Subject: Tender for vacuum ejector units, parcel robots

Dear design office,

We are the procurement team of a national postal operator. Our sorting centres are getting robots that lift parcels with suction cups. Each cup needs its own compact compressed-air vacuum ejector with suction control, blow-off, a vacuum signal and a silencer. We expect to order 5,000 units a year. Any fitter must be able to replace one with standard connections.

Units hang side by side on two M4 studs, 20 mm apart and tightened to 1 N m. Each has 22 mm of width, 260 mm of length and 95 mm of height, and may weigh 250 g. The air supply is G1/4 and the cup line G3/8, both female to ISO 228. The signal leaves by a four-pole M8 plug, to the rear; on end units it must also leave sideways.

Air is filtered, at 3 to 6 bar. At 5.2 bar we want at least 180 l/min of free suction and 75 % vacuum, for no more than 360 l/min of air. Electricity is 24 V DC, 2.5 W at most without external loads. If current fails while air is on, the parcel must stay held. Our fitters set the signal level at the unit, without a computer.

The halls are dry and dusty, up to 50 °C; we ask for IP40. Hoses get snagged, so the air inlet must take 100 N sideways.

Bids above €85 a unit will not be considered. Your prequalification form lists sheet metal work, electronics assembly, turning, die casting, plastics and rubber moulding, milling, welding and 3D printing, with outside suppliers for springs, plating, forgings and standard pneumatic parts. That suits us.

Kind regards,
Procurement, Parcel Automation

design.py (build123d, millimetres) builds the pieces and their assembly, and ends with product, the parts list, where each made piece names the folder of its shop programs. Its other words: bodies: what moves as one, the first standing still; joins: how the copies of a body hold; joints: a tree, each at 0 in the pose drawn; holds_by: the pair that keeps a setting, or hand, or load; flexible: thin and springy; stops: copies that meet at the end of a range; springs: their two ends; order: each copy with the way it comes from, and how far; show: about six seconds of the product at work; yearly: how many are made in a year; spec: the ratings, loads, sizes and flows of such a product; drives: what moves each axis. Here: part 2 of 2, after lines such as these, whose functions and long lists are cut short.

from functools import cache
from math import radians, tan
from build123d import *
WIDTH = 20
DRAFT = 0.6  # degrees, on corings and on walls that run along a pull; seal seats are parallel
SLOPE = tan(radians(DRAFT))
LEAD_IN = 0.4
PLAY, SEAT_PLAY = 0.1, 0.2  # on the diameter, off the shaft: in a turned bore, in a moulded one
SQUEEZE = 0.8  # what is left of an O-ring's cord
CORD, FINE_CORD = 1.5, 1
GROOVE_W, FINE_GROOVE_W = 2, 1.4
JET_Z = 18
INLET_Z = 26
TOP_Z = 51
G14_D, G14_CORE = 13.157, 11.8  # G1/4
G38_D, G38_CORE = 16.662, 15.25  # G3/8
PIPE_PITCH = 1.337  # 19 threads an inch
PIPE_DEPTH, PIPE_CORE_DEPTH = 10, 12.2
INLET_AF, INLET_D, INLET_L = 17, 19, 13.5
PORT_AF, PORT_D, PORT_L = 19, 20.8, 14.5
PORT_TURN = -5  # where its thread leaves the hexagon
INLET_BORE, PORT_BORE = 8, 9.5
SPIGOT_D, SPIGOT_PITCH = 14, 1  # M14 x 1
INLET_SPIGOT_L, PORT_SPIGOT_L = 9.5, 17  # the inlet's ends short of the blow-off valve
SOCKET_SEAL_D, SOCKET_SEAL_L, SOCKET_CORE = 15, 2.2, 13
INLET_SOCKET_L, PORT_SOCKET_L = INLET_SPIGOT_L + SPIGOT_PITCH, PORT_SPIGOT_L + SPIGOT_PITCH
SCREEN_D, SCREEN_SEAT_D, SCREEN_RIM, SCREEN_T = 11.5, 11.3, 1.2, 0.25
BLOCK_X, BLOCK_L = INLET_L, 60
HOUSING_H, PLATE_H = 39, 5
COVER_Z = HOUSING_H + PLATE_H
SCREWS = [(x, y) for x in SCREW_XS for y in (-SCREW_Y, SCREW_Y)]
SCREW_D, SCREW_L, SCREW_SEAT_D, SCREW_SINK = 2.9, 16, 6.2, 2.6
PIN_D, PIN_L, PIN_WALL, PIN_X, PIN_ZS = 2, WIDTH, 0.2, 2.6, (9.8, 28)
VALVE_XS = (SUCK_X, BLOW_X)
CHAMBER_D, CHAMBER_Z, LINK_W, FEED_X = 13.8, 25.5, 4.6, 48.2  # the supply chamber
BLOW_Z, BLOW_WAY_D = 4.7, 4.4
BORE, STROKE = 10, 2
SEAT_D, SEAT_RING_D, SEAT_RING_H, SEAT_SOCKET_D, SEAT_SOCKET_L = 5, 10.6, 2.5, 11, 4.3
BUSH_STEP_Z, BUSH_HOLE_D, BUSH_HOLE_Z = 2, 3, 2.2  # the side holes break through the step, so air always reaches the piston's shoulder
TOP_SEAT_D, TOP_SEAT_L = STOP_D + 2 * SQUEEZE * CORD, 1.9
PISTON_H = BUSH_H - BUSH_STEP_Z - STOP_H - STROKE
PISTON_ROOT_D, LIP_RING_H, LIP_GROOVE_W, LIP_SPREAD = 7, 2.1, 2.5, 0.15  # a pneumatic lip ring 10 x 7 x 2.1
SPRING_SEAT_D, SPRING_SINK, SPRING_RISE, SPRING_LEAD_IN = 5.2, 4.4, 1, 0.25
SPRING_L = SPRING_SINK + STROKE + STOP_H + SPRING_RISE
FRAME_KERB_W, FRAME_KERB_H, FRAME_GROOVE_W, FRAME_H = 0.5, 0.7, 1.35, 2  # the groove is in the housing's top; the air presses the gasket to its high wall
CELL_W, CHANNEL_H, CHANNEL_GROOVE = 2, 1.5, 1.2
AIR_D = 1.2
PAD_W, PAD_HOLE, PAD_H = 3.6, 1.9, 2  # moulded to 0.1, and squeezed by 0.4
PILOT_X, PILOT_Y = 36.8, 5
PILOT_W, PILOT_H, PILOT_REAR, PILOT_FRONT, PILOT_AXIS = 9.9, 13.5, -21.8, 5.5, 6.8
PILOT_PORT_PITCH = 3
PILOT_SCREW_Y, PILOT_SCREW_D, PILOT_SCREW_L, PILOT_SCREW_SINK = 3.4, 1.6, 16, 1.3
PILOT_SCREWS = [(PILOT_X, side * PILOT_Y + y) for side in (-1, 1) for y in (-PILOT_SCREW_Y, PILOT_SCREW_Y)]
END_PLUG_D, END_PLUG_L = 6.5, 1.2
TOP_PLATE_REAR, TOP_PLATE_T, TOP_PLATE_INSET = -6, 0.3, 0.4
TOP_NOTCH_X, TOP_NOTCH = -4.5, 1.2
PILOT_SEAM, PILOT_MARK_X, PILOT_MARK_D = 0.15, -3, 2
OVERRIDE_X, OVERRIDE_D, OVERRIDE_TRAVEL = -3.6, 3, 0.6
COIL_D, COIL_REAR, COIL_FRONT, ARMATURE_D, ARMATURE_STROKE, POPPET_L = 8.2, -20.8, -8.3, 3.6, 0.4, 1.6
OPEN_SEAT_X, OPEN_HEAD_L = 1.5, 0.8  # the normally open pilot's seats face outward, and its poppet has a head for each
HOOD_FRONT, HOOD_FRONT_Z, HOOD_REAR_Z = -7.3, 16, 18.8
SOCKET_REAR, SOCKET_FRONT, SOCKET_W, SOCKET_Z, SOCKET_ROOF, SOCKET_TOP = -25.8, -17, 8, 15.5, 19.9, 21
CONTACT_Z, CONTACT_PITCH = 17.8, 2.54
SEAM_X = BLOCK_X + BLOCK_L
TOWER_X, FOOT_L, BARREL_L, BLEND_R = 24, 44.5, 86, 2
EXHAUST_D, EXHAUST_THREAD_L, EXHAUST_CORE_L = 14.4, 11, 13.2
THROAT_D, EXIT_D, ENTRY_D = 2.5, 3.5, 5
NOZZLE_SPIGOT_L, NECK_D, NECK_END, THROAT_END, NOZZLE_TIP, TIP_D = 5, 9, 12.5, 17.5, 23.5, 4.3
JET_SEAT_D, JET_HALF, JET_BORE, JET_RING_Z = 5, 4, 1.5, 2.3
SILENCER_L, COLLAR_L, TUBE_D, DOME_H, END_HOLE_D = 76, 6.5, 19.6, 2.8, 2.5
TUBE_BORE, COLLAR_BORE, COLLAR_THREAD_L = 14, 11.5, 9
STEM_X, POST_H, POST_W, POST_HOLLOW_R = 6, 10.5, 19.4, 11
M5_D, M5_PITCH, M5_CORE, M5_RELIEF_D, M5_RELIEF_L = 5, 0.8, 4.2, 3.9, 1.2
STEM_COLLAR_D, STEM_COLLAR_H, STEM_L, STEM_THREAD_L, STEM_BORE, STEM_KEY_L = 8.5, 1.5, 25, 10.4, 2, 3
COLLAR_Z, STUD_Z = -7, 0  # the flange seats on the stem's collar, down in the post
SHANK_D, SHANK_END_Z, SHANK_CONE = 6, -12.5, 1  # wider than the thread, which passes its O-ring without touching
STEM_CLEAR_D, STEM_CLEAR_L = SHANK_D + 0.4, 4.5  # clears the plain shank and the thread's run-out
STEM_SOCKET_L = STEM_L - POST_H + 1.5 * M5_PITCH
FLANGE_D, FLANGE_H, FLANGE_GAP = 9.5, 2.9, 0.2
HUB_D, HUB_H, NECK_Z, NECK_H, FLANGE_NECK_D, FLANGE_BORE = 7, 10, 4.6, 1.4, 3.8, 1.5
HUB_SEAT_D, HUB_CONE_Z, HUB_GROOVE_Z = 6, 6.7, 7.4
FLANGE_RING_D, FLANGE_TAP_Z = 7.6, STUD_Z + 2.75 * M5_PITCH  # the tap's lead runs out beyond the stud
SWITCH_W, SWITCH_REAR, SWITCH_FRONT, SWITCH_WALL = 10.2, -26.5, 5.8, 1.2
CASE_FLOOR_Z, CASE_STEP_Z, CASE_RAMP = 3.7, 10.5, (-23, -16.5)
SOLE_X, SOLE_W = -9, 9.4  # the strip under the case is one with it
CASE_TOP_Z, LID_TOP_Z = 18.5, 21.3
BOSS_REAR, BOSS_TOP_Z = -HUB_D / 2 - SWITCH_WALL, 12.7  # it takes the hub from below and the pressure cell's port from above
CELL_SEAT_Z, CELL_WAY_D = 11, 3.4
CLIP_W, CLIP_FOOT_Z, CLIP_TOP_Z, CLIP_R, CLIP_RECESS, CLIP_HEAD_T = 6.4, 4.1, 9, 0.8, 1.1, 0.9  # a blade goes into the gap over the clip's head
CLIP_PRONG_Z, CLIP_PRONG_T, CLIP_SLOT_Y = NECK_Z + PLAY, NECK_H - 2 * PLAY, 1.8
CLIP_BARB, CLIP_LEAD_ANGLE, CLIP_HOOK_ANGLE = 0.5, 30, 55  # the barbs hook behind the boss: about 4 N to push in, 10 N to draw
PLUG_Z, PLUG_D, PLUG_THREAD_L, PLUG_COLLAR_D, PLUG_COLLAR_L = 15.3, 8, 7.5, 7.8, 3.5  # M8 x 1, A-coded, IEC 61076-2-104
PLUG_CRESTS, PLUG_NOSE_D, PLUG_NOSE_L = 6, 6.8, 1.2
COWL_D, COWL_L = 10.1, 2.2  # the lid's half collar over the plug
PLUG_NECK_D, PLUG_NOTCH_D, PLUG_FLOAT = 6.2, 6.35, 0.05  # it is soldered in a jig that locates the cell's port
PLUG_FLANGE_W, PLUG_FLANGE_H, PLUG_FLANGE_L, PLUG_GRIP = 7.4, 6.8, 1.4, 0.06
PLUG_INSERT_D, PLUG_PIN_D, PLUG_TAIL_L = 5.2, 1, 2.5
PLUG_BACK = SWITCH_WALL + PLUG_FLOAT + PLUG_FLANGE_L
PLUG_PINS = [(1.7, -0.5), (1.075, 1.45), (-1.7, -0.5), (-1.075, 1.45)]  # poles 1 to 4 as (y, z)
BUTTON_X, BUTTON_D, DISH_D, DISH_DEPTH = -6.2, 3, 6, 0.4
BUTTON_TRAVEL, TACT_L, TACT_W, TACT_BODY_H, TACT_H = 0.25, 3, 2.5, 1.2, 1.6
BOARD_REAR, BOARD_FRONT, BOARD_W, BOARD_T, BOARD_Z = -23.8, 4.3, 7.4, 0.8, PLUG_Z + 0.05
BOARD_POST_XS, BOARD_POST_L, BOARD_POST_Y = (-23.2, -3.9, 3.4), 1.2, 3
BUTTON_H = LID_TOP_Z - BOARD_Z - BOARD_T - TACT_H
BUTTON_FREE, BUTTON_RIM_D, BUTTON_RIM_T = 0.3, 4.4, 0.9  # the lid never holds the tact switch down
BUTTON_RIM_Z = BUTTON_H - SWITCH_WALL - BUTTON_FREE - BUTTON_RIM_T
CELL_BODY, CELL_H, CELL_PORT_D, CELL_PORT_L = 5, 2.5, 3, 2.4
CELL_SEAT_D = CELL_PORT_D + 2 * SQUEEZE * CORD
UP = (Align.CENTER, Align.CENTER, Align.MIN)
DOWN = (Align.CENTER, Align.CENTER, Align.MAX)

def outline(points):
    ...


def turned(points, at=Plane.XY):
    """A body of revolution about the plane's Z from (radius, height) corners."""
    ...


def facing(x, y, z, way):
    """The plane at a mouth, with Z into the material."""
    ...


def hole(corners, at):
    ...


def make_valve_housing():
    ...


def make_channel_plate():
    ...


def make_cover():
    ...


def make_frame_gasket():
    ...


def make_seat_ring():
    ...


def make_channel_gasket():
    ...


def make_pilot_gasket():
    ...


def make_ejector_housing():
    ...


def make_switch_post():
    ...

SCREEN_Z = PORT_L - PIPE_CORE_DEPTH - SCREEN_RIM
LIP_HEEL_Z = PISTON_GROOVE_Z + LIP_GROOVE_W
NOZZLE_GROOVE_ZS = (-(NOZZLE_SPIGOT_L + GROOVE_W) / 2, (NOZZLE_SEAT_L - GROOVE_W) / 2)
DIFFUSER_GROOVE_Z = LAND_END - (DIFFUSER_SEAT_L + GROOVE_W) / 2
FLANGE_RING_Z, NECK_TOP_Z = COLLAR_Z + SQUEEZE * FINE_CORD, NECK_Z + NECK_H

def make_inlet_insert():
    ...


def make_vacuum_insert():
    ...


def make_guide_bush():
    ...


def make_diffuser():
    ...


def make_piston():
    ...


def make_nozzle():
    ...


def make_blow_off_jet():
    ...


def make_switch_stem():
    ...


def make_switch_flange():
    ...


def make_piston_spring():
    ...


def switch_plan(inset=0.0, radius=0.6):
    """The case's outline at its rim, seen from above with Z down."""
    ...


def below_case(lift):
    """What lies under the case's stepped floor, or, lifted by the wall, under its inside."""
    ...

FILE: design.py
def board_posts(z, height):
    """Tapered posts along both side walls, from z."""
    with BuildPart() as posts:
        with BuildSketch(Plane(origin=(0, 0, z), x_dir=(1, 0, 0), z_dir=(0, 0, height))):
            with Locations(*[(x, side * (BOARD_POST_Y + 0.28)) for x in BOARD_POST_XS for side in (-1, 1)]):
                Rectangle(BOARD_POST_L, 1.15)
        extrude(amount=abs(height), taper=DRAFT)
    return posts.part


@cache
def switch_room():
    """The inside of the case, with the plug's notch and the pressure cell's seat."""
    pad, wall = (PLUG_FLANGE_W - PLUG_GRIP) / 2, SWITCH_W / 2
    with BuildPart() as room:
        extrude(switch_plan(SWITCH_WALL, 0.3), amount=CASE_TOP_Z, taper=DRAFT)
        add(below_case(SWITCH_WALL), mode=Mode.SUBTRACT)
        with BuildSketch(Plane.XZ):  # the boss
            add(outline([(BOSS_REAR - NECK_Z * SLOPE, 0), (SWITCH_FRONT, 0), (SWITCH_FRONT, BOSS_TOP_Z),
                         (BOSS_REAR + (BOSS_TOP_Z - NECK_Z) * SLOPE, BOSS_TOP_Z)]))
        extrude(amount=SWITCH_W, both=True, mode=Mode.SUBTRACT)
        with BuildSketch(Plane(origin=(0, 0, CASE_FLOOR_Z), x_dir=(1, 0, 0))):  # ledges for the board
            with Locations(*[(x, side * (BOARD_POST_Y + 0.9)) for x in BOARD_POST_XS for side in (-1, 1)]):
                Rectangle(BOARD_POST_L + 0.2, 2)
        extrude(amount=BOARD_Z - CASE_FLOOR_Z, taper=DRAFT, mode=Mode.SUBTRACT)
        with BuildSketch(Plane.YZ.offset(SWITCH_REAR)):  # pads for the plug's flange
            add(outline([(pad, CASE_STEP_Z), (wall, CASE_STEP_Z), (wall, CASE_TOP_Z), (pad + 0.3, CASE_TOP_Z), (pad, CASE_TOP_Z - 0.6)]))
            mirror(about=Plane.YZ)
        extrude(amount=PLUG_BACK, mode=Mode.SUBTRACT)
        with Locations(*[(BOARD_POST_XS[0], side * (pad + wall) / 2, BOARD_Z) for side in (-1, 1)]):  # they run into the rear ledges
            Box(BOARD_POST_L, wall - pad, BOARD_Z - CASE_STEP_Z, align=(Align.MAX, Align.CENTER, Align.MAX), mode=Mode.SUBTRACT)
        with Locations((SWITCH_REAR, 0, PLUG_Z)):
            Box(SWITCH_WALL + 0.1, SWITCH_W, CASE_TOP_Z - PLUG_Z, align=(Align.MIN, Align.CENTER, Align.MIN))
            Cylinder(PLUG_NOTCH_D / 2, SWITCH_WALL + 0.2, rotation=(0, 90, 0), align=UP)
        add(hole([(CELL_WAY_D / 2, HUB_H + SEAT_PLAY), (CELL_WAY_D / 2, CELL_SEAT_Z), (CELL_SEAT_D / 2, CELL_SEAT_Z), (CELL_SEAT_D / 2, BOSS_TOP_Z - 0.3),
                  (CELL_SEAT_D / 2 + 0.15, BOSS_TOP_Z)], Plane.XY))
    return room.part


def hub_socket():
    """The bore that turns on the hub, and the seat of the hub's O-ring."""
    return hole([(HUB_D / 2 + 0.2, FLANGE_H), (HUB_D / 2, FLANGE_H + 0.3), (HUB_D / 2, HUB_CONE_Z + PLAY), (HUB_SEAT_D / 2, HUB_GROOVE_Z + SEAT_PLAY),
                 (HUB_SEAT_D / 2, HUB_H + SEAT_PLAY)], Plane.XY)


@cache
def clip_window():
    """The recess for the clip's head, and the two ways for its prongs, which pass the hub and come out behind the boss."""
    with BuildPart() as window:
        with BuildSketch(Plane(origin=(SWITCH_FRONT, 0, CLIP_FOOT_Z), x_dir=(0, -1, 0), z_dir=(-1, 0, 0))) as recess:
            Rectangle(CLIP_W, CLIP_TOP_Z - CLIP_FOOT_Z, align=(Align.CENTER, Align.MIN))
            fillet(recess.vertices().group_by(Axis.Y)[-1], CLIP_R)
        extrude(amount=CLIP_RECESS)
        with BuildSketch(Plane.XY.offset(NECK_Z)):
            with Locations((SWITCH_FRONT, 0)):
                Rectangle(SWITCH_FRONT - BOSS_REAR, CLIP_W, align=(Align.MAX, Align.CENTER))
            with Locations((FLANGE_NECK_D / 2, 0)):
                Rectangle(2 * HUB_D, 2 * CLIP_SLOT_Y, align=(Align.MAX, Align.CENTER), mode=Mode.SUBTRACT)
        extrude(amount=NECK_H)
    return window.part


@cache
def make_switch_case():
    with BuildPart() as case:
        extrude(switch_plan(), amount=CASE_TOP_Z, taper=DRAFT)
        add(below_case(0), mode=Mode.SUBTRACT)
        with Locations(*[(0, side * (SOLE_W + 1) / 2, CASE_FLOOR_Z) for side in (-1, 1)]):  # the seam along the sole
            Box(-3 * SOLE_X, 1, CASE_FLOOR_Z, align=DOWN, mode=Mode.SUBTRACT)
        with BuildPart() as brow:  # the front wall, which rises to the lid's top
            extrude(switch_plan(), amount=CASE_TOP_Z - LID_TOP_Z)
            fillet(brow.faces().sort_by(Axis.Z)[-1].edges(), 0.5)
            split(bisect_by=Plane.YZ.offset(SWITCH_FRONT - SWITCH_WALL))
        add(switch_room(), mode=Mode.SUBTRACT)
        add(hub_socket(), mode=Mode.SUBTRACT)
        add(clip_window(), mode=Mode.SUBTRACT)
    return case.part


@cache
def make_switch_lid():
    roof = LID_TOP_Z - SWITCH_WALL
    with BuildPart() as lid:
        extrude(switch_plan(), amount=CASE_TOP_Z - LID_TOP_Z)
        fillet(lid.faces().sort_by(Axis.Z)[-1].edges(), 0.3)
        split(bisect_by=Plane.YZ.offset(SWITCH_FRONT - SWITCH_WALL - 0.05), keep=Keep.BOTTOM)
        with Locations((SWITCH_REAR + SWITCH_WALL, 0, CASE_TOP_Z)):
            Box(SWITCH_FRONT - SWITCH_REAR - 3 * SWITCH_WALL, SWITCH_W - 2 * SWITCH_WALL, roof - CASE_TOP_Z,
                align=(Align.MIN, Align.CENTER, Align.MIN), mode=Mode.SUBTRACT)
        with BuildPart() as flap:  # closes the plug's notch
            extrude(switch_plan(), amount=CASE_TOP_Z - PLUG_Z, taper=DRAFT)
            split(bisect_by=Plane.YZ.offset(SWITCH_REAR + SWITCH_WALL), keep=Keep.BOTTOM)
        with BuildSketch(Plane.YZ.offset(SWITCH_REAR - COWL_L)):  # the cowl
            with Locations((0, PLUG_Z)):
                Circle(COWL_D / 2)
                Circle((PLUG_COLLAR_D + PLAY) / 2, mode=Mode.SUBTRACT)
                Rectangle(COWL_D, COWL_D, align=(Align.CENTER, Align.MAX), mode=Mode.SUBTRACT)
        extrude(amount=COWL_L + SWITCH_WALL / 2)
        with Locations((SWITCH_REAR, 0, PLUG_Z)):
            Cylinder(PLUG_NOTCH_D / 2, SWITCH_WALL, rotation=(0, 90, 0), align=UP, mode=Mode.SUBTRACT)
        add(board_posts(roof, BOARD_Z + BOARD_T - roof))
        guide = (BUTTON_D + 2 * PLAY) / 2
        add(hole([(guide, roof), (guide, LID_TOP_Z - DISH_DEPTH), (DISH_D / 2, LID_TOP_Z)], Plane.XY.shift_origin((BUTTON_X, 0, 0))), mode=Mode.SUBTRACT)
    return lid.part


def make_teach_button():
    """It stands on the tact switch; its rim keeps it in the lid."""
    seat_z = BUTTON_RIM_Z + BUTTON_RIM_T
    return hole([(BUTTON_D / 2 - 0.3, 0), (BUTTON_D / 2, BUTTON_RIM_Z), (BUTTON_RIM_D / 2, BUTTON_RIM_Z), (BUTTON_RIM_D / 2, seat_z), (BUTTON_D / 2, seat_z),
                 (BUTTON_D / 2, BUTTON_H - 0.2), (BUTTON_D / 2 - 0.2, BUTTON_H)], Plane.XY)


def make_flange_clip():
    """A fork round the flange's neck. Its prongs taper, so that they can close while their barbs pass through the case."""
    half, inner, back = (CLIP_W - SEAT_PLAY) / 2, (FLANGE_NECK_D + SEAT_PLAY) / 2, SWITCH_FRONT - CLIP_RECESS
    hook = BOSS_REAR - CLIP_BARB / tan(radians(CLIP_HOOK_ANGLE))
    tip = hook - 0.2 - (CLIP_BARB + PLAY) / tan(radians(CLIP_LEAD_ANGLE))
    with BuildPart() as clip:
        with BuildSketch(Plane.XY.offset(CLIP_PRONG_Z)):
            add(outline([(back + CLIP_HEAD_T, 0), (back + CLIP_HEAD_T, half), (BOSS_REAR, half), (hook, half + CLIP_BARB), (hook - 0.2, half + CLIP_BARB),
                         (tip, half - PLAY), (tip, inner + 0.4), (BOSS_REAR, inner + 0.3), (0, inner), (0, 0)]))
            mirror(about=Plane.XZ)
            Circle(inner, mode=Mode.SUBTRACT)
        extrude(amount=CLIP_PRONG_T)
        with BuildPart() as head:
            for way, length in ((-1, CLIP_PRONG_Z - CLIP_FOOT_Z - PLAY), (1, CLIP_TOP_Z - LEAD_IN - CLIP_PRONG_Z)):
                with BuildSketch(Plane(origin=(back + CLIP_HEAD_T / 2, 0, CLIP_PRONG_Z), x_dir=(1, 0, 0), z_dir=(0, 0, way))):
                    Rectangle(CLIP_HEAD_T, 2 * half)
                extrude(amount=length, taper=DRAFT)
            fillet(head.edges().group_by(Axis.Z)[-1].filter_by(Axis.X), CLIP_R)
    return clip.part


def make_switch_board():
    with BuildPart() as board:
        with Locations(((BOARD_REAR + BOARD_FRONT) / 2, 0)):
            Box(BOARD_FRONT - BOARD_REAR, BOARD_W, BOARD_T, align=UP)
    return board.part


# ---- Bought parts of the switch ----
def make_plug_shell():
    """Z points into the case from its rear face; the cable's nut or snap ring takes the crests."""
    tip, crest, root = -PLUG_COLLAR_L - PLUG_THREAD_L, PLUG_D / 2, PLUG_D / 2 - 0.35
    start = tip + PLUG_NOSE_L
    crests = [corner for k in range(PLUG_CRESTS) for corner in ((root, start + k), (crest, start + k + 0.3), (crest, start + k + 0.7))]
    with BuildPart() as shell:
        add(turned([(2.9, tip), (PLUG_NOSE_D / 2, tip), (PLUG_NOSE_D / 2, start - 0.3), *crests, (root, start + PLUG_CRESTS), (root, -PLUG_COLLAR_L),
                    (PLUG_COLLAR_D / 2, 0.3 - PLUG_COLLAR_L),
                    (PLUG_COLLAR_D / 2, -PLUG_FLOAT), (PLUG_NECK_D / 2, -PLUG_FLOAT), (PLUG_NECK_D / 2, PLUG_BACK), (PLUG_INSERT_D / 2, PLUG_BACK),
                    (PLUG_INSERT_D / 2, -PLUG_COLLAR_L), (2.9, -PLUG_COLLAR_L)]))
        with BuildSketch(Plane.XY.offset(PLUG_BACK)):
            RectangleRounded(PLUG_FLANGE_W, PLUG_FLANGE_H, 0.3)
            Circle(PLUG_INSERT_D / 2, mode=Mode.SUBTRACT)
        extrude(amount=-PLUG_FLANGE_L)
    return shell.part


def make_plug_insert():
    with BuildPart() as insert:
        with BuildSketch(Plane.XY.offset(-PLUG_COLLAR_L)):
            Circle(PLUG_INSERT_D / 2)
            with Locations(*PLUG_PINS):
                Circle(PLUG_PIN_D / 2, mode=Mode.SUBTRACT)
        extrude(amount=PLUG_COLLAR_L + PLUG_BACK)
    return insert.part


def make_plug_pin():
    tip, tail = 1 - PLUG_COLLAR_L - PLUG_THREAD_L, PLUG_BACK + PLUG_TAIL_L
    return hole([(0.2, tip), (PLUG_PIN_D / 2, tip + 0.4), (PLUG_PIN_D / 2, tail)], Plane.XY)


def make_pressure_cell():
    """It hangs under the board, port down."""
    with BuildPart() as cell:
        Box(CELL_BODY, CELL_BODY, CELL_H, align=DOWN)
        add(hole([(CELL_PORT_D / 2, 0), (CELL_PORT_D / 2, CELL_PORT_L - 0.3), (CELL_PORT_D / 2 - 0.3, CELL_PORT_L)], facing(0, 0, -CELL_H, (0, 0, -1))))
        with Locations((0, 0, -CELL_H / 2)):
            Cylinder(0.6, CELL_H + CELL_PORT_L, align=DOWN, mode=Mode.SUBTRACT)
    return cell.part


def make_tact_body():
    with BuildPart() as body:
        Box(TACT_L, TACT_W, TACT_BODY_H, align=UP)
        Box(TACT_L + 1, 1.4, 0.2, align=UP)  # its two terminals
        with Locations((0, 0, TACT_BODY_H)):
            Cylinder(0.8, 0.4 + BUTTON_TRAVEL, align=DOWN, mode=Mode.SUBTRACT)
    return body.part


def make_tact_plunger():
    return hole([(0.75, TACT_BODY_H - 0.4), (0.75, TACT_H)], Plane.XY)


# ---- Bought pilot valves ----
PILOT_LINE = facing(0, 0, PILOT_AXIS, (1, 0, 0))
POPPET_ROOM = (POPPET_L + ARMATURE_STROKE) / 2
OVERRIDE_RIM_Z = PILOT_H - TOP_PLATE_T


def pilot_top_plan():
    with BuildSketch() as sketch:
        with Locations((TOP_PLATE_REAR, 0)):
            Rectangle(PILOT_FRONT - TOP_PLATE_INSET - TOP_PLATE_REAR, PILOT_W - 2 * TOP_PLATE_INSET, align=(Align.MIN, Align.CENTER))
        with Locations(*[(TOP_NOTCH_X, side * (PILOT_W / 2 - TOP_PLATE_INSET)) for side in (-1, 1)]):
            Rectangle(TOP_NOTCH, TOP_NOTCH, mode=Mode.SUBTRACT)
    return sketch.sketch


@cache
def make_pilot_body(normally_open=False):
    """Vent behind the work port, supply in front of it. The seats face the work port, or, if it is normally open, away from it."""
    if normally_open:
        seats = [(1.3, -4), (1.3, -OPEN_SEAT_X), (0.65, -OPEN_SEAT_X), (0.65, OPEN_SEAT_X), (1.3, OPEN_SEAT_X), (1.3, PILOT_PORT_PITCH + 0.7)]
    else:
        seats = [(0.75, -4), (0.75, -POPPET_ROOM), (1.9, -POPPET_ROOM), (1.9, POPPET_ROOM), (0.5, POPPET_ROOM), (0.5, PILOT_PORT_PITCH + 0.3)]
    with BuildPart() as body:
        with BuildSketch():
            with Locations((PILOT_REAR, 0)):
                RectangleRounded(PILOT_FRONT - PILOT_REAR, PILOT_W, 0.3, align=(Align.MIN, Align.CENTER))
        extrude(amount=PILOT_H)
        extrude(Plane.XY.offset(PILOT_H) * pilot_top_plan(), amount=-TOP_PLATE_T, mode=Mode.SUBTRACT)
        for side in (-1, 1):  # the seam between coil and valve, and the gate's mark
            with Locations((COIL_FRONT, side * PILOT_W / 2, 0)):
                Box(PILOT_SEAM, 2 * PILOT_SEAM, PILOT_H, align=UP, mode=Mode.SUBTRACT)
            with Locations((PILOT_MARK_X, side * PILOT_W / 2, PILOT_AXIS)):
                Cylinder(PILOT_MARK_D / 2, 2 * PILOT_SEAM, rotation=(90, 0, 0), mode=Mode.SUBTRACT)
        add(hole([(COIL_D / 2, COIL_REAR), (COIL_D / 2, COIL_FRONT), (ARMATURE_D / 2 + 0.05, COIL_FRONT), (ARMATURE_D / 2 + 0.05, -4), *seats], PILOT_LINE),
            mode=Mode.SUBTRACT)
        add(hole([(END_PLUG_D / 2, PILOT_FRONT - END_PLUG_L), (END_PLUG_D / 2, PILOT_FRONT)], PILOT_LINE), mode=Mode.SUBTRACT)
        with GridLocations(PILOT_PORT_PITCH, 0, 3, 1):  # vent, work and supply port
            Cylinder(AIR_D / 2, PILOT_AXIS, align=UP, mode=Mode.SUBTRACT)
        with Locations(*[(0, y, PILOT_H) for y in (-PILOT_SCREW_Y, PILOT_SCREW_Y)]):
            CounterBoreHole(PILOT_SCREW_D / 2 + 0.1, PILOT_SCREW_D + 0.15, PILOT_SCREW_SINK)
        with Locations((OVERRIDE_X, 0, OVERRIDE_RIM_Z)):
            Cylinder(OVERRIDE_D / 2 + 0.35, 1.5 + OVERRIDE_TRAVEL, align=DOWN, mode=Mode.SUBTRACT)
    return body.part


def make_pilot_coil():
    """The winding on its fixed core."""
    core_end = COIL_FRONT - 5
    return turned([(0, COIL_REAR), (COIL_D / 2, COIL_REAR), (COIL_D / 2, COIL_FRONT), (ARMATURE_D / 2 + 0.05, COIL_FRONT),
                   (ARMATURE_D / 2 + 0.05, core_end), (0, core_end)], PILOT_LINE)


def make_pilot_armature(normally_open=False):
    """Plunger, rod and poppet without current: on the supply seat, or, if it is normally open, on the vent seat. The coil pulls it rearward."""
    if normally_open:
        vent, supply = -OPEN_SEAT_X, OPEN_SEAT_X + ARMATURE_STROKE
        poppet = [(0.3, vent - OPEN_HEAD_L), (1, vent - OPEN_HEAD_L), (1, vent), (0.3, vent), (0.3, supply), (1, supply), (1, supply + OPEN_HEAD_L)]
    else:
        poppet = [(0.3, POPPET_ROOM - POPPET_L), (1.3, POPPET_ROOM - POPPET_L), (1.3, POPPET_ROOM)]
    return hole([(ARMATURE_D / 2, COIL_FRONT - 4.5), (ARMATURE_D / 2, -4.2), (0.3, -4.2), *poppet], PILOT_LINE)


def make_pilot_end_plug():
    return hole([(END_PLUG_D / 2, PILOT_FRONT - END_PLUG_L), (END_PLUG_D / 2, PILOT_FRONT - 0.05), (END_PLUG_D / 2 - 0.1, PILOT_FRONT + 0.05)], PILOT_LINE)


def make_pilot_top_plate():
    with BuildPart() as plate:
        with BuildSketch(Plane.XY.offset(OVERRIDE_RIM_Z)):
            add(pilot_top_plan())
            with GridLocations(0, 2 * PILOT_SCREW_Y, 1, 2):
                Circle(PILOT_SCREW_D + 0.3, mode=Mode.SUBTRACT)
            with Locations((OVERRIDE_X, 0)):
                Circle(OVERRIDE_D / 2 + 0.05, mode=Mode.SUBTRACT)
        extrude(amount=TOP_PLATE_T)
    return plate.part


def make_pilot_override():
    rim = OVERRIDE_D / 2 + 0.3
    return hole([(rim, OVERRIDE_RIM_Z - 1.5), (rim, OVERRIDE_RIM_Z), (OVERRIDE_D / 2, OVERRIDE_RIM_Z), (OVERRIDE_D / 2, PILOT_H),
                 (OVERRIDE_D / 2 - 0.3, PILOT_H + 0.15)], Plane.XY.shift_origin((OVERRIDE_X, 0, 0)))


@cache
def make_pilot_hood():
    """The sloping hood with its two-pole socket and latch roof."""
    with BuildPart() as hood:
        with BuildSketch(Plane.XZ):
            add(outline([(PILOT_REAR, PILOT_H), (HOOD_FRONT, PILOT_H), (HOOD_FRONT, HOOD_FRONT_Z), (PILOT_REAR + 2.5, HOOD_REAR_Z), (PILOT_REAR, HOOD_REAR_Z)]))
        extrude(amount=PILOT_W / 2, both=True)
        fillet(hood.edges().filter_by(Axis.Z), 0.3)
        with BuildSketch(Plane.XZ) as side:
            add(outline([(SOCKET_REAR, SOCKET_Z), (SOCKET_FRONT, SOCKET_Z), (SOCKET_FRONT, SOCKET_TOP - 1.9), (SOCKET_REAR + 2.2, SOCKET_TOP),
                         (SOCKET_REAR, SOCKET_TOP)]))
            fillet(side.vertices().group_by(Axis.Y)[-1], 0.8)
        extrude(amount=SOCKET_W / 2, both=True)
        with Locations((SOCKET_REAR, 0, SOCKET_Z + 0.9)):  # the mouth, open on top for the plug's latch
            Box(6.8, SOCKET_W - 1.8, 2.8, align=(Align.MIN, Align.CENTER, Align.MIN), mode=Mode.SUBTRACT)
            Box(3.6, SOCKET_W - 1.8, SOCKET_TOP, align=(Align.MIN, Align.CENTER, Align.MIN), mode=Mode.SUBTRACT)
        with Locations((SOCKET_REAR, 0, SOCKET_ROOF)):  # the roof lies between two ears
            Box(SOCKET_FRONT - SOCKET_REAR, SOCKET_W - 1.8, 2, align=(Align.MIN, Align.CENTER, Align.MIN), mode=Mode.SUBTRACT)
        with Locations(*[(SOCKET_REAR + 6.8, y * CONTACT_PITCH / 2, CONTACT_Z) for y in (-1, 1)]):
            Box(3, 0.64, 0.64, mode=Mode.SUBTRACT)
        with Locations(((HOOD_FRONT + SOCKET_FRONT) / 2 - 0.5, 0, HOOD_FRONT_Z + 2)):  # the lamp's dimple
            Sphere(1.15, mode=Mode.SUBTRACT)
    return hood.part


def make_pilot_contact():
    with BuildPart() as contact:
        Box(7, 0.64, 0.64, align=(Align.MAX, Align.CENTER, Align.CENTER))
    return contact.part


# ---- Other bought parts ----
def make_silencer_collar():
    half = G38_D / 2
    return turned([(COLLAR_BORE / 2, -COLLAR_THREAD_L), (half - 0.8, -COLLAR_THREAD_L), (half, 0.8 - COLLAR_THREAD_L), (half, 0), (WIDTH / 2 - 0.2, 0),
                   (WIDTH / 2, 0.2), (WIDTH / 2, COLLAR_L - 0.2), (WIDTH / 2 - 0.2, COLLAR_L), (TUBE_BORE / 2, COLLAR_L), (TUBE_BORE / 2, COLLAR_L + 5),
                   (COLLAR_BORE / 2, COLLAR_L + 5)])


def make_silencer_tube():
    shoulder, floor = SILENCER_L - DOME_H, SILENCER_L - DOME_H - 2
    with BuildPart() as tube:
        with BuildSketch(Plane.XZ) as section:
            with BuildLine():
                Polyline((END_HOLE_D / 2, SILENCER_L), (END_HOLE_D / 2, floor), (TUBE_BORE / 2, floor), (TUBE_BORE / 2, COLLAR_L),
                         (TUBE_D / 2, COLLAR_L), (TUBE_D / 2, shoulder))
                TangentArc((END_HOLE_D / 2, SILENCER_L), (TUBE_D / 2, shoulder), tangent=(1, -0.08))
            make_face()
            fillet(section.vertices().group_by(Axis.X)[-1].sort_by(Axis.Y)[-1], 0.8)
        revolve(axis=Axis.Z)
    return tube.part


def make_port_screen():
    """A domed mesh in a rim."""
    rim, dome = SCREEN_D / 2, PORT_BORE / 2 - 0.2
    with BuildPart() as screen:
        with BuildSketch(Plane.XZ):
            with BuildLine():
                Polyline((dome, 0), (rim, 0), (rim, SCREEN_RIM), (rim - SCREEN_T, SCREEN_RIM), (rim - SCREEN_T, SCREEN_T), (dome - 0.1, SCREEN_T))
                TangentArc((0, -1.6), (dome, 0), tangent=(1, 0))
                TangentArc((0, SCREEN_T - 1.6), (dome - 0.1, SCREEN_T), tangent=(1, 0))
                Line((0, -1.6), (0, SCREEN_T - 1.6))
            make_face()
        revolve(axis=Axis.Z)
        with Locations(*[spot for spot in GridLocations(1.3, 1.3, 7, 7).locations if spot.position.length < dome - 0.75]):
            Box(1.1, 1.1, 5, mode=Mode.SUBTRACT)  # the mesh
    return screen.part


def make_o_ring(bore, cord):
    with BuildPart() as ring:
        Torus((bore + cord) / 2, cord / 2)
    return ring.part


def make_piston_ring():
    """A lip ring as sold; its lips face down, into the supply air."""
    inner, outer = PISTON_ROOT_D / 2, BORE / 2
    return turned([(inner, 0), (inner - LIP_SPREAD, 0.2), (inner + 0.1, 1), (inner + 0.1, LIP_RING_H), (outer - 0.1, LIP_RING_H), (outer - 0.1, 1),
                   (outer + LIP_SPREAD, 0.2), (outer, 0), (outer - 0.25, 0), (outer - 0.55, 1.1), (inner + 0.55, 1.1), (inner + 0.25, 0)])


def make_tapping_screw(d, length):
    """Pan head with a cross recess."""
    head, high = 0.95 * d, 0.83 * d
    with BuildPart() as screw:
        with BuildSketch(Plane.XZ):
            with BuildLine():
                Polyline((0.6 * d, high), (0, high), (0, -length), (0.1 * d, -length), (d / 2, 0.8 * d - length), (d / 2, 0), (head, 0), (head, 0.4 * d))
                TangentArc((head, 0.4 * d), (0.6 * d, high), tangent=(0, 1))
            make_face()
        revolve(axis=Axis.Z)
        for turn in (45, -45):
            with BuildSketch(Plane.XZ.rotated((0, 0, turn))):
                add(outline([(-0.55 * d, high), (-0.15 * d, 0.25 * d), (0.15 * d, 0.25 * d), (0.55 * d, high)]))
            extrude(amount=0.12 * d, both=True, mode=Mode.SUBTRACT)
    return screw.part


def make_cross_pin():
    """A light slotted spring pin, along Y, as fitted: it is 0.3 larger when free."""
    with BuildPart() as pin:
        Cylinder(PIN_D / 2, PIN_L, rotation=(90, 0, 0))
        chamfer(pin.edges().filter_by(GeomType.CIRCLE), PIN_WALL / 2)
        Cylinder(PIN_D / 2 - PIN_WALL, PIN_L, rotation=(90, 0, 0), mode=Mode.SUBTRACT)
        Box(PIN_D, PIN_L, 0.24, align=(Align.MIN, Align.CENTER, Align.CENTER), mode=Mode.SUBTRACT)
    return pin.part


# ---- Places ----
FORWARD, BACKWARD = Rot(0, 90, 0), Rot(0, -90, 0)
PORT_X, SWITCH_X, SWITCH_Z = SEAM_X + TOWER_X, SEAM_X + STEM_X, TOP_Z + POST_H
PISTON_Z = CHAMBER_Z + BUSH_STEP_Z
SPRING_Z = PISTON_Z + PISTON_H - SPRING_SINK
BOARD_TOP = BOARD_Z + BOARD_T

if __name__ == "__main__":
    block, seam, switch = Pos(BLOCK_X, 0, 0), Pos(SEAM_X, 0, 0), Pos(SWITCH_X, 0, SWITCH_Z)
    valves = [block * Pos(x, 0, 0) for x in VALVE_XS]
    inlet, port = block * Pos(0, 0, INLET_Z) * BACKWARD, Pos(PORT_X, 0, TOP_Z) * Rot(0, 0, PORT_TURN)
    nozzle, jet = seam * Pos(0, 0, JET_Z) * FORWARD, seam * Pos(0, 0, BLOW_Z) * FORWARD
    diffuser, silencer = nozzle * Pos(0, 0, NECK_END), nozzle * Pos(0, 0, BARREL_L)
    suck, blow = (block * Pos(PILOT_X, y, TOP_Z) for y in (-PILOT_Y, PILOT_Y))
    plug = switch * Plane.YZ.location * Pos(0, PLUG_Z, SWITCH_REAR)

    contacts = [Pos(SOCKET_REAR + 8.3, y * CONTACT_PITCH / 2, CONTACT_Z) for y in (-1, 1)]
    bush, piston, spring, pad = make_guide_bush(), make_piston(), make_piston_spring(), make_pilot_gasket()
    cover_screw, pilot_screw = make_tapping_screw(SCREW_D, SCREW_L), make_tapping_screw(PILOT_SCREW_D, PILOT_SCREW_L)
    cross_pin, plug_pin, contact, piston_ring = make_cross_pin(), make_plug_pin(), make_pilot_contact(), make_piston_ring()
    seat_ring, top_ring, port_ring, jet_ring = make_seat_ring(), make_o_ring(9.5, CORD), make_o_ring(12.5, CORD), make_o_ring(3.5, FINE_CORD)
    assembly = Compound(children=[
        block * make_valve_housing(),  # Valve housing-1
        block * Pos(0, 0, HOUSING_H) * make_channel_plate(),  # Channel plate-1
        block * Pos(0, 0, COVER_Z) * make_cover(),  # Cover-1
        block * Pos(0, 0, HOUSING_H - SQUEEZE * FRAME_H) * make_frame_gasket(),  # Frame gasket-1
        block * Pos(0, 0, COVER_Z - CHANNEL_GROOVE) * make_channel_gasket(),  # Channel gasket-1
        *[block * Pos(x, y, TOP_Z - SCREW_SINK) * cover_screw for x, y in SCREWS],  # Cover screw
        *[at * Pos(0, 0, CHAMBER_Z) * bush for at in valves],  # Guide bush
        *[at * Pos(0, 0, PISTON_Z) * piston for at in valves],  # Piston
        *[at * Pos(0, 0, SPRING_Z) * spring for at in valves],  # Piston spring
        *[at * Pos(0, 0, PISTON_Z + LIP_HEEL_Z - LIP_RING_H) * piston_ring for at in valves],  # Piston ring
        *[at * Pos(0, 0, CHAMBER_Z - SEAT_SOCKET_L) * seat_ring for at in valves],  # Seat ring
        *[at * Pos(0, 0, HOUSING_H - TOP_SEAT_L / 2) * top_ring for at in valves],  # Bush top ring
        nozzle * Pos(0, 0, NOZZLE_GROOVE_ZS[0] + GROOVE_W / 2) * make_o_ring(7.5, CORD),  # Bore ring-1
        inlet * make_inlet_insert(),  # Inlet insert-1
        port * make_vacuum_insert(),  # Vacuum insert-1
        *[at * Pos(0, 0, -SOCKET_SEAL_L / 2 - 0.2) * port_ring for at in (inlet, port)],  # Port ring
        port * Pos(0, 0, SCREEN_Z) * make_port_screen(),  # Port screen-1
        seam * make_ejector_housing(),  # Ejector housing-1
        *[seam * Pos(PIN_X, 0, z) * cross_pin for z in PIN_ZS],  # Cross pin
        nozzle * make_nozzle(),  # Nozzle-1
        nozzle * Pos(0, 0, NOZZLE_GROOVE_ZS[1] + GROOVE_W / 2) * make_o_ring(9.5, CORD),  # Nozzle ring-1
        diffuser * make_diffuser(),  # Diffuser-1
        diffuser * Pos(0, 0, DIFFUSER_GROOVE_Z + GROOVE_W / 2) * make_o_ring(8, CORD),  # Diffuser ring-1
        jet * make_blow_off_jet(),  # Blow-off jet-1
        *[jet * Pos(0, 0, z) * jet_ring for z in (-JET_RING_Z, JET_RING_Z)],  # Jet ring
        silencer * make_silencer_collar(),  # Silencer collar-1
        silencer * make_silencer_tube(),  # Silencer tube-1
        *[at * Pos(PILOT_PORT_PITCH / 2, 0, -SQUEEZE * PAD_H) * pad for at in (suck, blow)],  # Pilot gasket
        *[block * Pos(x, y, TOP_Z + PILOT_H - PILOT_SCREW_SINK) * pilot_screw for x, y in PILOT_SCREWS],  # Pilot screw
        suck * make_pilot_body(),  # Suction pilot body-1
        suck * make_pilot_coil(),  # Suction pilot coil-1
        suck * make_pilot_armature(),  # Suction pilot armature-1
        suck * make_pilot_end_plug(),  # Suction pilot end plug-1
        suck * make_pilot_top_plate(),  # Suction pilot top plate-1
        suck * make_pilot_override(),  # Suction pilot override-1
        suck * make_pilot_hood(),  # Suction pilot hood-1
        *[suck * at * contact for at in contacts],  # Suction pilot contact
        blow * make_pilot_body(normally_open=True),  # Blow-off pilot body-1
        blow * make_pilot_coil(),  # Blow-off pilot coil-1
        blow * make_pilot_armature(normally_open=True),  # Blow-off pilot armature-1
        blow * make_pilot_end_plug(),  # Blow-off pilot end plug-1
        blow * make_pilot_top_plate(),  # Blow-off pilot top plate-1
        blow * make_pilot_override(),  # Blow-off pilot override-1
        blow * make_pilot_hood(),  # Blow-off pilot hood-1
        *[blow * at * contact for at in contacts],  # Blow-off pilot contact
        seam * Pos(0, 0, TOP_Z) * make_switch_post(),  # Switch post-1
        switch * make_switch_stem(),  # Switch stem-1
        switch * Pos(0, 0, -POST_H - FINE_GROOVE_W / 2 - 0.15) * make_o_ring(SHANK_D, FINE_CORD),  # Stem ring-1
        switch * Pos(0, 0, (COLLAR_Z + FLANGE_RING_Z) / 2) * make_o_ring(M5_D, FINE_CORD),  # Flange ring-1
        switch * make_switch_flange(),  # Switch flange-1
        switch * Pos(0, 0, HUB_GROOVE_Z + GROOVE_W / 2) * make_o_ring(3.5, CORD),  # Hub ring-1
        switch * Pos(0, 0, CELL_SEAT_Z + CORD / 2) * make_o_ring(CELL_PORT_D, CORD),  # Cell ring-1
        switch * make_switch_case(),  # Switch case-1
        switch * make_flange_clip(),  # Flange clip-1
        switch * make_switch_lid(),  # Switch lid-1
        switch * Pos(0, 0, BOARD_Z) * make_switch_board(),  # Switch board-1
        switch * Pos(0, 0, BOARD_Z) * make_pressure_cell(),  # Pressure cell-1
        switch * Pos(BUTTON_X, 0, BOARD_TOP) * make_tact_body(),  # Tact switch body-1
        switch * Pos(BUTTON_X, 0, BOARD_TOP) * make_tact_plunger(),  # Tact switch plunger-1
        switch * Pos(BUTTON_X, 0, BOARD_TOP + TACT_H) * make_teach_button(),  # Teach button-1
        plug * make_plug_shell(),  # Plug shell-1
        plug * make_plug_insert(),  # Plug insert-1
        *[plug * Pos(*at) * plug_pin for at in PLUG_PINS],  # Plug pin
    ])

# ---- The product ----
def made(folder, material, finish, *threads):
    return {"folder": folder, "material": material, "finish": finish, **({"threads": list(threads)} if threads else {})}


def bought(name, material, finish, grams, *threads):
    return {"bought": name, "material": material, "finish": finish, "grams": grams, **({"threads": list(threads)} if threads else {})}


def thread(male, d, pitch, start, end):
    start, end = ([0, 0, at] if isinstance(at, (int, float)) else at for at in (start, end))
    return {"male": male, "d": d, "pitch": pitch, "from": start, "to": end}


def o_ring(size):
    return {"bought": f"ORING {size}", "material": "rubber NBR", "finish": "black rubber"}


def copies(name, count):
    return [f"{name}-{k + 1}" for k in range(count)]


def put(*names, way=(0, 0, 1), travel=30):
    return {"put": list(names), "from": list(way), "travel": travel}


def first(*names):
    return {"put": list(names)}


def group(name, *steps):
    return {"group": name, "steps": list(steps)}


WHITE, BLACK, RUBBER = "#d9dbda plastic", "#18181a plastic", "black rubber"
REAR, FRONT, BELOW, SIDE = (-1, 0, 0), (1, 0, 0), (0, 0, -1), (0, -1, 0)
SILENCER = "silencer G3/8, porous polyethylene, 20 x 76"
PLUG = "circular connector M8 A, 4 pins, male, for a board's edge, 30 V, 3 A, rated to 85 C"
TACT = "tactile switch 3 x 2.5 x 1.6, surface mount, 1.5 N, rated to 85 C"
PILOTS = {"Suction": "3/2 solenoid pilot valve, 10 mm, normally closed, 24 V DC 1 W",
          "Blow-off": "3/2 solenoid pilot valve, 10 mm, normally open, 24 V DC 1 W"}
PILOT_PARTS = {"body": ("PBT-GF30", BLACK, 4.5), "coil": ("copper", "copper", 4.8), "armature": ("stainless steel 430", "steel", 0.8),
               "end plug": ("stainless steel 304", "steel", 0.3), "top plate": ("stainless steel 304", "steel", 0.2),
               "override": ("acetal (POM)", "#1f8a4c plastic", 0.03), "hood": ("PC", "#4a2c1e plastic", 0.8), "contact": ("brass C260", "brass", 0.03)}
VALVE_SPEED = 100  # mm/s: the stroke in 20 ms
LIFT_NEWTONS, OPEN_NEWTONS = 22, 41  # 5.2 bar on the piston's shoulder, and on its whole face once it is off the seat
SWIVEL = (-121, 121)  # until the case meets the vacuum insert


def pilot_copies(name):
    return [f"{name} pilot {part}-1" for part in PILOT_PARTS] + [f"{name} pilot contact-2"]


def slide(name, moves, at, axis, travel, start=0, on="frame"):
    return {"name": name, "type": "slide", "on": on, "moves": moves, "at": list(at), "axis": list(axis), "range": [start, travel]}


def stops(joint, travel, mover, start, end):
    return [{"joint": joint, "at": 0, "between": [mover, start]}, {"joint": joint, "at": travel, "between": [mover, end]}]


def air(x, z):
    return [x, 0, z]


PILOT_AT = {name: (BLOCK_X + PILOT_X, y, TOP_Z + PILOT_AXIS) for name, y in zip(PILOTS, (-PILOT_Y, PILOT_Y))}

product = {
    "name": "Compact vacuum ejector with suction and blow-off valves and vacuum switch",
    "yearly": 5000,
    "pieces": {
        "Valve housing": made("valve_housing", "PBT-GF30", WHITE,
                              thread(False, SPIGOT_D, SPIGOT_PITCH, [SOCKET_SEAL_L, 0, INLET_Z], [INLET_SOCKET_L, 0, INLET_Z])),
        "Channel plate": made("channel_plate", "PBT-GF30", WHITE),
        "Cover": made("cover", "PBT-GF30", WHITE),
        "Ejector housing": made("ejector_housing", "PBT-GF30", WHITE,
                                thread(False, SPIGOT_D, SPIGOT_PITCH, [TOWER_X, 0, TOP_Z - SOCKET_SEAL_L], [TOWER_X, 0, TOP_Z - PORT_SOCKET_L]),
                                thread(False, M5_D, M5_PITCH, [STEM_X, 0, TOP_Z - STEM_CLEAR_L], [STEM_X, 0, TOP_Z - STEM_SOCKET_L]),
                                thread(False, G38_D, PIPE_PITCH, [BARREL_L, 0, JET_Z], [BARREL_L - EXHAUST_THREAD_L, 0, JET_Z])),
        "Switch post": made("switch_post", "PBT-GF30", WHITE),
        "Frame gasket": made("frame_gasket", "rubber NBR", RUBBER),
        "Channel gasket": made("channel_gasket", "rubber NBR", RUBBER),
        "Pilot gasket": made("pilot_gasket", "rubber NBR", RUBBER),
        "Seat ring": made("seat_ring", "rubber NBR", RUBBER),
        "Inlet insert": made("inlet_insert", "aluminium 6061-T6", "anodised aluminium", thread(True, SPIGOT_D, SPIGOT_PITCH, -SOCKET_SEAL_L, -INLET_SPIGOT_L),
                             thread(False, G14_D, PIPE_PITCH, INLET_L, INLET_L - PIPE_DEPTH)),
        "Vacuum insert": made("vacuum_insert", "aluminium 6061-T6", "anodised aluminium", thread(True, SPIGOT_D, SPIGOT_PITCH, -SOCKET_SEAL_L, -PORT_SPIGOT_L),
                              thread(False, G38_D, PIPE_PITCH, PORT_L, PORT_L - PIPE_DEPTH)),
        "Guide bush": made("guide_bush", "brass C360", "brass"),
        "Piston": made("piston", "acetal (POM)", "white plastic"),
        "Piston spring": made("piston_spring", "stainless steel 304", "stainless steel"),
        "Nozzle": made("nozzle", "brass C360", "brass"),
        "Diffuser": made("diffuser", "brass C360", "brass"),
        "Blow-off jet": made("blow_off_jet", "brass C360", "brass"),
        "Switch stem": made("switch_stem", "brass C360", "brass", thread(True, M5_D, M5_PITCH, COLLAR_Z + M5_RELIEF_L, STUD_Z),
                            thread(True, M5_D, M5_PITCH, STEM_THREAD_L - STEM_L, -STEM_L)),
        "Switch flange": made("switch_flange", "aluminium 6061-T6", "aluminium", thread(False, M5_D, M5_PITCH, FLANGE_RING_Z, FLANGE_TAP_Z)),
        "Switch case": made("switch_case", "PA6-GF30", BLACK),
        "Switch lid": made("switch_lid", "PC", "clear"),
        "Teach button": made("teach_button", "PA6", BLACK),
        "Flange clip": made("flange_clip", "PA6-GF30", BLACK),
        "Switch board": made("switch_board", "FR4", "green plastic"),
        "Pressure cell": bought("silicon pressure sensor, -1 to 0 bar gauge, 5 V, analogue output, surface mount, rated to 85 C", "PPS-GF40", BLACK, 0.2),
        "Tact switch body": bought(TACT, "PA6", BLACK, 0.02),
        "Tact switch plunger": bought(TACT, "PA6", BLACK, 0.01),
        "Plug shell": bought(PLUG, "brass C360", "nickel", 2.5, thread(True, PLUG_D, 1, -PLUG_COLLAR_L, -PLUG_COLLAR_L - PLUG_THREAD_L)),
        "Plug insert": bought(PLUG, "PA6", BLACK, 0.15),
        "Plug pin": bought(PLUG, "brass C360", "gold", 0.1),
        **{f"{name} pilot {part}": bought(unit, *kind) for name, unit in PILOTS.items() for part, kind in PILOT_PARTS.items()},
        "Blow-off pilot end plug": bought(PILOTS["Blow-off"], "phosphor bronze", "bronze", 0.3),
        "Silencer collar": bought(SILENCER, "HDPE", "#1f2370 plastic", 2.5, thread(True, G38_D, PIPE_PITCH, 0, -COLLAR_THREAD_L)),
        "Silencer tube": bought(SILENCER, "HDPE", "#dcdbe0 plastic", 6.5),
        "Port screen": {**bought("domed port screen 11.5, stainless wire mesh", "stainless steel 304", "stainless steel", 0.2), "flexible": True},
        "Cover screw": {"bought": f"TAPPING {SCREW_D}x{SCREW_L}", "finish": "zinc steel"},
        "Pilot screw": {"bought": f"TAPPING {PILOT_SCREW_D}x{PILOT_SCREW_L}", "finish": "nickel"},
        "Cross pin": {**bought(f"slotted spring pin ISO 13337 {PIN_D} x {PIN_L}, light duty", "stainless spring steel 301", "stainless steel", 0.17),
                      "flexible": True},
        "Bore ring": o_ring("7.5x1.5"), "Bush top ring": o_ring("9.5x1.5"), "Port ring": o_ring("12.5x1.5"), "Nozzle ring": o_ring("9.5x1.5"),
        "Diffuser ring": o_ring("8x1.5"), "Jet ring": o_ring("3.5x1"), "Stem ring": o_ring("6x1"), "Flange ring": o_ring("5x1"),
        "Hub ring": o_ring("3.5x1.5"), "Cell ring": o_ring("3x1.5"),
        "Piston ring": bought(f"pneumatic piston lip seal {BORE} x {PISTON_ROOT_D} x {LIP_RING_H}", "rubber NBR", RUBBER, 0.08),
    },
    "bodies": {
        "frame": ["Valve housing-1"],
        **{f"{name.lower()} piston": [f"Piston-{k}", f"Piston ring-{k}"] for k, name in enumerate(PILOTS, 1)},
        **{f"{name.lower()} {part}": [f"{name} pilot {part}-1"] for name in PILOTS for part in ("armature", "override")},
        "switch": ["Switch case-1", "Switch lid-1", "Flange clip-1", "Switch board-1", "Pressure cell-1", "Cell ring-1", "Tact switch body-1",
                   "Plug shell-1", "Plug insert-1", *copies("Plug pin", 4)],
        "teach button": ["Teach button-1", "Tact switch plunger-1"],  # the button only lies on the plunger, which stays behind in its free play
    },
    "joins": [
        *[[pin, housing, "press"] for pin in copies("Cross pin", 2) for housing in ("Valve housing-1", "Ejector housing-1")],
        ["Port screen-1", "Vacuum insert-1", "press"],
        ["Flange clip-1", "Switch case-1", "snap"],  # with the clip drawn, the switch lifts off its hub
        ["Switch lid-1", "Switch case-1", "glue"],
        ["Plug shell-1", "Switch case-1", "glue"],
        *[["Plug insert-1", part, "press"] for part in ("Plug shell-1", *copies("Plug pin", 4))],
        *[[part, "Switch board-1", "solder"] for part in ("Pressure cell-1", "Tact switch body-1", *copies("Plug pin", 4))],
    ],
    "joints": [
        *[slide(f"{name.lower()} valve", f"{name.lower()} piston", (BLOCK_X + x, 0, PISTON_Z), (0, 0, 1), STROKE) for name, x in zip(PILOTS, VALVE_XS)],
        *[slide(f"{name.lower()} pilot", f"{name.lower()} armature", PILOT_AT[name], REAR, ARMATURE_STROKE) for name in PILOTS],
        *[slide(f"{name.lower()} override", f"{name.lower()} override", (x + OVERRIDE_X, y, TOP_Z + PILOT_H), BELOW, OVERRIDE_TRAVEL)
          for name, (x, y, z) in PILOT_AT.items()],
        {"name": "swivel", "type": "hinge", "on": "frame", "moves": "switch", "at": [SWITCH_X, 0, SWITCH_Z + NECK_Z], "axis": [0, 0, 1],
         "range": list(SWIVEL), "holds_by": ["Hub ring-1", "Switch case-1"]},
        slide("teach", "teach button", (SWITCH_X + BUTTON_X, 0, SWITCH_Z + LID_TOP_Z), BELOW, BUTTON_TRAVEL, -BUTTON_FREE, on="switch"),
    ],
    "stops": [
        *[stop for k, name in enumerate(PILOTS, 1) for stop in (
            *stops(f"{name.lower()} valve", STROKE, f"Piston-{k}", f"Guide bush-{k}", "Channel plate-1"),
            *stops(f"{name.lower()} pilot", ARMATURE_STROKE, f"{name} pilot armature-1", f"{name} pilot body-1", f"{name} pilot body-1"),
            *stops(f"{name.lower()} override", OVERRIDE_TRAVEL, f"{name} pilot override-1", f"{name} pilot top plate-1", f"{name} pilot body-1"))],
        *[{"joint": "swivel", "at": angle, "between": ["Switch case-1", "Vacuum insert-1"]} for angle in SWIVEL],
        {"joint": "teach", "at": -BUTTON_FREE, "between": ["Teach button-1", "Switch lid-1"]},
        {"joint": "teach", "at": BUTTON_TRAVEL, "between": ["Tact switch plunger-1", "Tact switch body-1"]},
    ],
    "springs": [{"copy": f"Piston spring-{k}", "from": [f"{name.lower()} piston", [BLOCK_X + x, 0, SPRING_Z]],
                 "to": ["frame", [BLOCK_X + x, 0, SPRING_Z + SPRING_L]]}
                for k, (name, x) in enumerate(zip(PILOTS, VALVE_XS), 1)],
    # Supply: 24 V DC from the machine's controller, whose stop circuit also shuts off and vents the air. The three cables are accessories.
    # Each pilot coil: 24 V, 42 mA, by the two-pole socket in its hood. Without current the unit sucks.
    # Switch: 24 V on pole 1 of the M8 plug, 0 V on pole 3, two PNP outputs of 100 mA on poles 4 and 2; the plug is soldered to the board.
    # A short or an overload trips the outputs until it is gone; diodes take a coil's kick, and guard the supply against wrong polarity and surges.
    # On the board: 5 V, 9 mA, from its own regulator, for controller, pressure cell, teach button and LED. Every part on it is rated to 85 C.
    "drives": [
        *[{"joint": f"{name.lower()} valve", "by": [f"Guide bush-{k}", f"Piston-{k}"], "rated": LIFT_NEWTONS, "peak": OPEN_NEWTONS, "speed": VALVE_SPEED}
          for k, name in enumerate(PILOTS, 1)],
        *[{"joint": f"{name.lower()} pilot", "by": [f"{name} pilot coil-1", f"{name} pilot armature-1"], "rated": 1, "peak": 1.5, "speed": 50}
          for name in PILOTS],
    ],
    "order": [
        first("Valve housing-1"),
        put(*copies("Seat ring", 2)),
        put(*copies("Guide bush", 2)),
        *[step for k in (1, 2) for step in (group(f"piston {k}", first(f"Piston-{k}"), put(f"Piston ring-{k}", travel=8)), put(f"@piston {k}"))],
        put(*copies("Piston spring", 2)),
        put("Frame gasket-1", *copies("Bush top ring", 2)),  # into the housing's groove and the bushes' seats
        put("Channel plate-1"),
        put("Channel gasket-1"),
        put("Cover-1"),
        put(*copies("Cover screw", 6)),
        group("inlet", first("Inlet insert-1"), put("Port ring-1", way=FRONT, travel=12)),
        put("@inlet", way=REAR),
        group("ejector",
              first("Ejector housing-1"),
              group("diffuser", first("Diffuser-1"), put("Diffuser ring-1", way=REAR)),
              put("@diffuser", way=REAR, travel=80),
              group("nozzle", first("Nozzle-1"), put("Nozzle ring-1", way=FRONT), put("Bore ring-1", way=REAR, travel=8)),
              put("@nozzle", way=REAR),
              group("jet", first("Blow-off jet-1"), put("Jet ring-1", way=REAR, travel=5), put("Jet ring-2", way=FRONT, travel=5)),
              put("@jet", way=REAR, travel=10)),
        put("@ejector", way=FRONT),
        put(*copies("Cross pin", 2), way=SIDE),
        group("port", first("Vacuum insert-1"), put("Port ring-2", way=BELOW, travel=20), put("Port screen-1")),
        put("@port"),
        put(*copies("Pilot gasket", 2)),
        *[put(*pilot_copies(name)) for name in PILOTS],
        *[put(screw) for screw in copies("Pilot screw", 4)],
        put("Stem ring-1"),
        put("Switch post-1"),
        put("Switch stem-1"),
        put("Flange ring-1"),
        group("flange", first("Switch flange-1"), put("Hub ring-1", travel=8)),
        put("@flange"),
        group("switch",
              first("Switch case-1"),
              put("Cell ring-1"),
              group("board", first("Switch board-1"), put("Pressure cell-1", way=BELOW, travel=8), put("Tact switch body-1", "Tact switch plunger-1", travel=8),
                    put("Plug shell-1", "Plug insert-1", *copies("Plug pin", 4), way=REAR, travel=8)),
              put("@board"),
              put("Teach button-1"),
              put("Switch lid-1")),
        put("@switch"),
        put("Flange clip-1", way=FRONT, travel=12),
        put("Silencer collar-1", "Silencer tube-1", way=FRONT),
    ],
    "show": [
        {"move": {"swivel": 45}, "seconds": 0.8},  # the switch is turned to suit its cable
        {"move": {"swivel": 0}, "seconds": 0.8},
        {"move": {"suction valve": STROKE}, "seconds": 0.8},  # air on: it sucks
        {"move": {"teach": BUTTON_TRAVEL}, "seconds": 0.4},  # the level is taught
        {"move": {"teach": 0}, "seconds": 0.4},
        {"light": True, "seconds": 0.8},  # the part is held
        {"move": {"suction pilot": ARMATURE_STROKE}, "seconds": 0.4},
        {"move": {"suction valve": 0}, "seconds": 0.6},
        {"move": {"blow-off pilot": ARMATURE_STROKE}, "seconds": 0.4},
        {"move": {"blow-off valve": STROKE}, "seconds": 0.6},  # the part is let go
        {"move": {"blow-off pilot": 0}, "seconds": 0.4},
        {"move": {"blow-off valve": 0}, "seconds": 0.6},
        {"move": {"suction pilot": 0}, "seconds": 0.4},
    ],
    "spec": {
        "size": [235.5, 20.8, 82.8],
        "grams": 220,
        "volts": 24,
        "watts": 2.5,
        "ip": 40,
        "mates": [["Inlet insert-1", "G1/4"], ["Vacuum insert-1", "G3/8"], ["Plug shell-1", "M8x1"]],
        "loads": [{"in": "Valve housing-1", "bar": 6}],
        "flows": [
            {"of": "air", "bar": 6, "in": air(2, INLET_Z), "out": air(SEAM_X + BARREL_L, JET_Z), "bore": THROAT_D,
             "open": {"suction valve": STROKE}, "shut": {"suction valve": 0}},
            {"of": "air", "bar": 6, "in": air(2, INLET_Z), "out": air(PORT_X, TOP_Z + PORT_L - 2), "bore": JET_BORE,
             "open": {"blow-off valve": STROKE}, "shut": {"blow-off valve": 0}},
        ],
    },
}
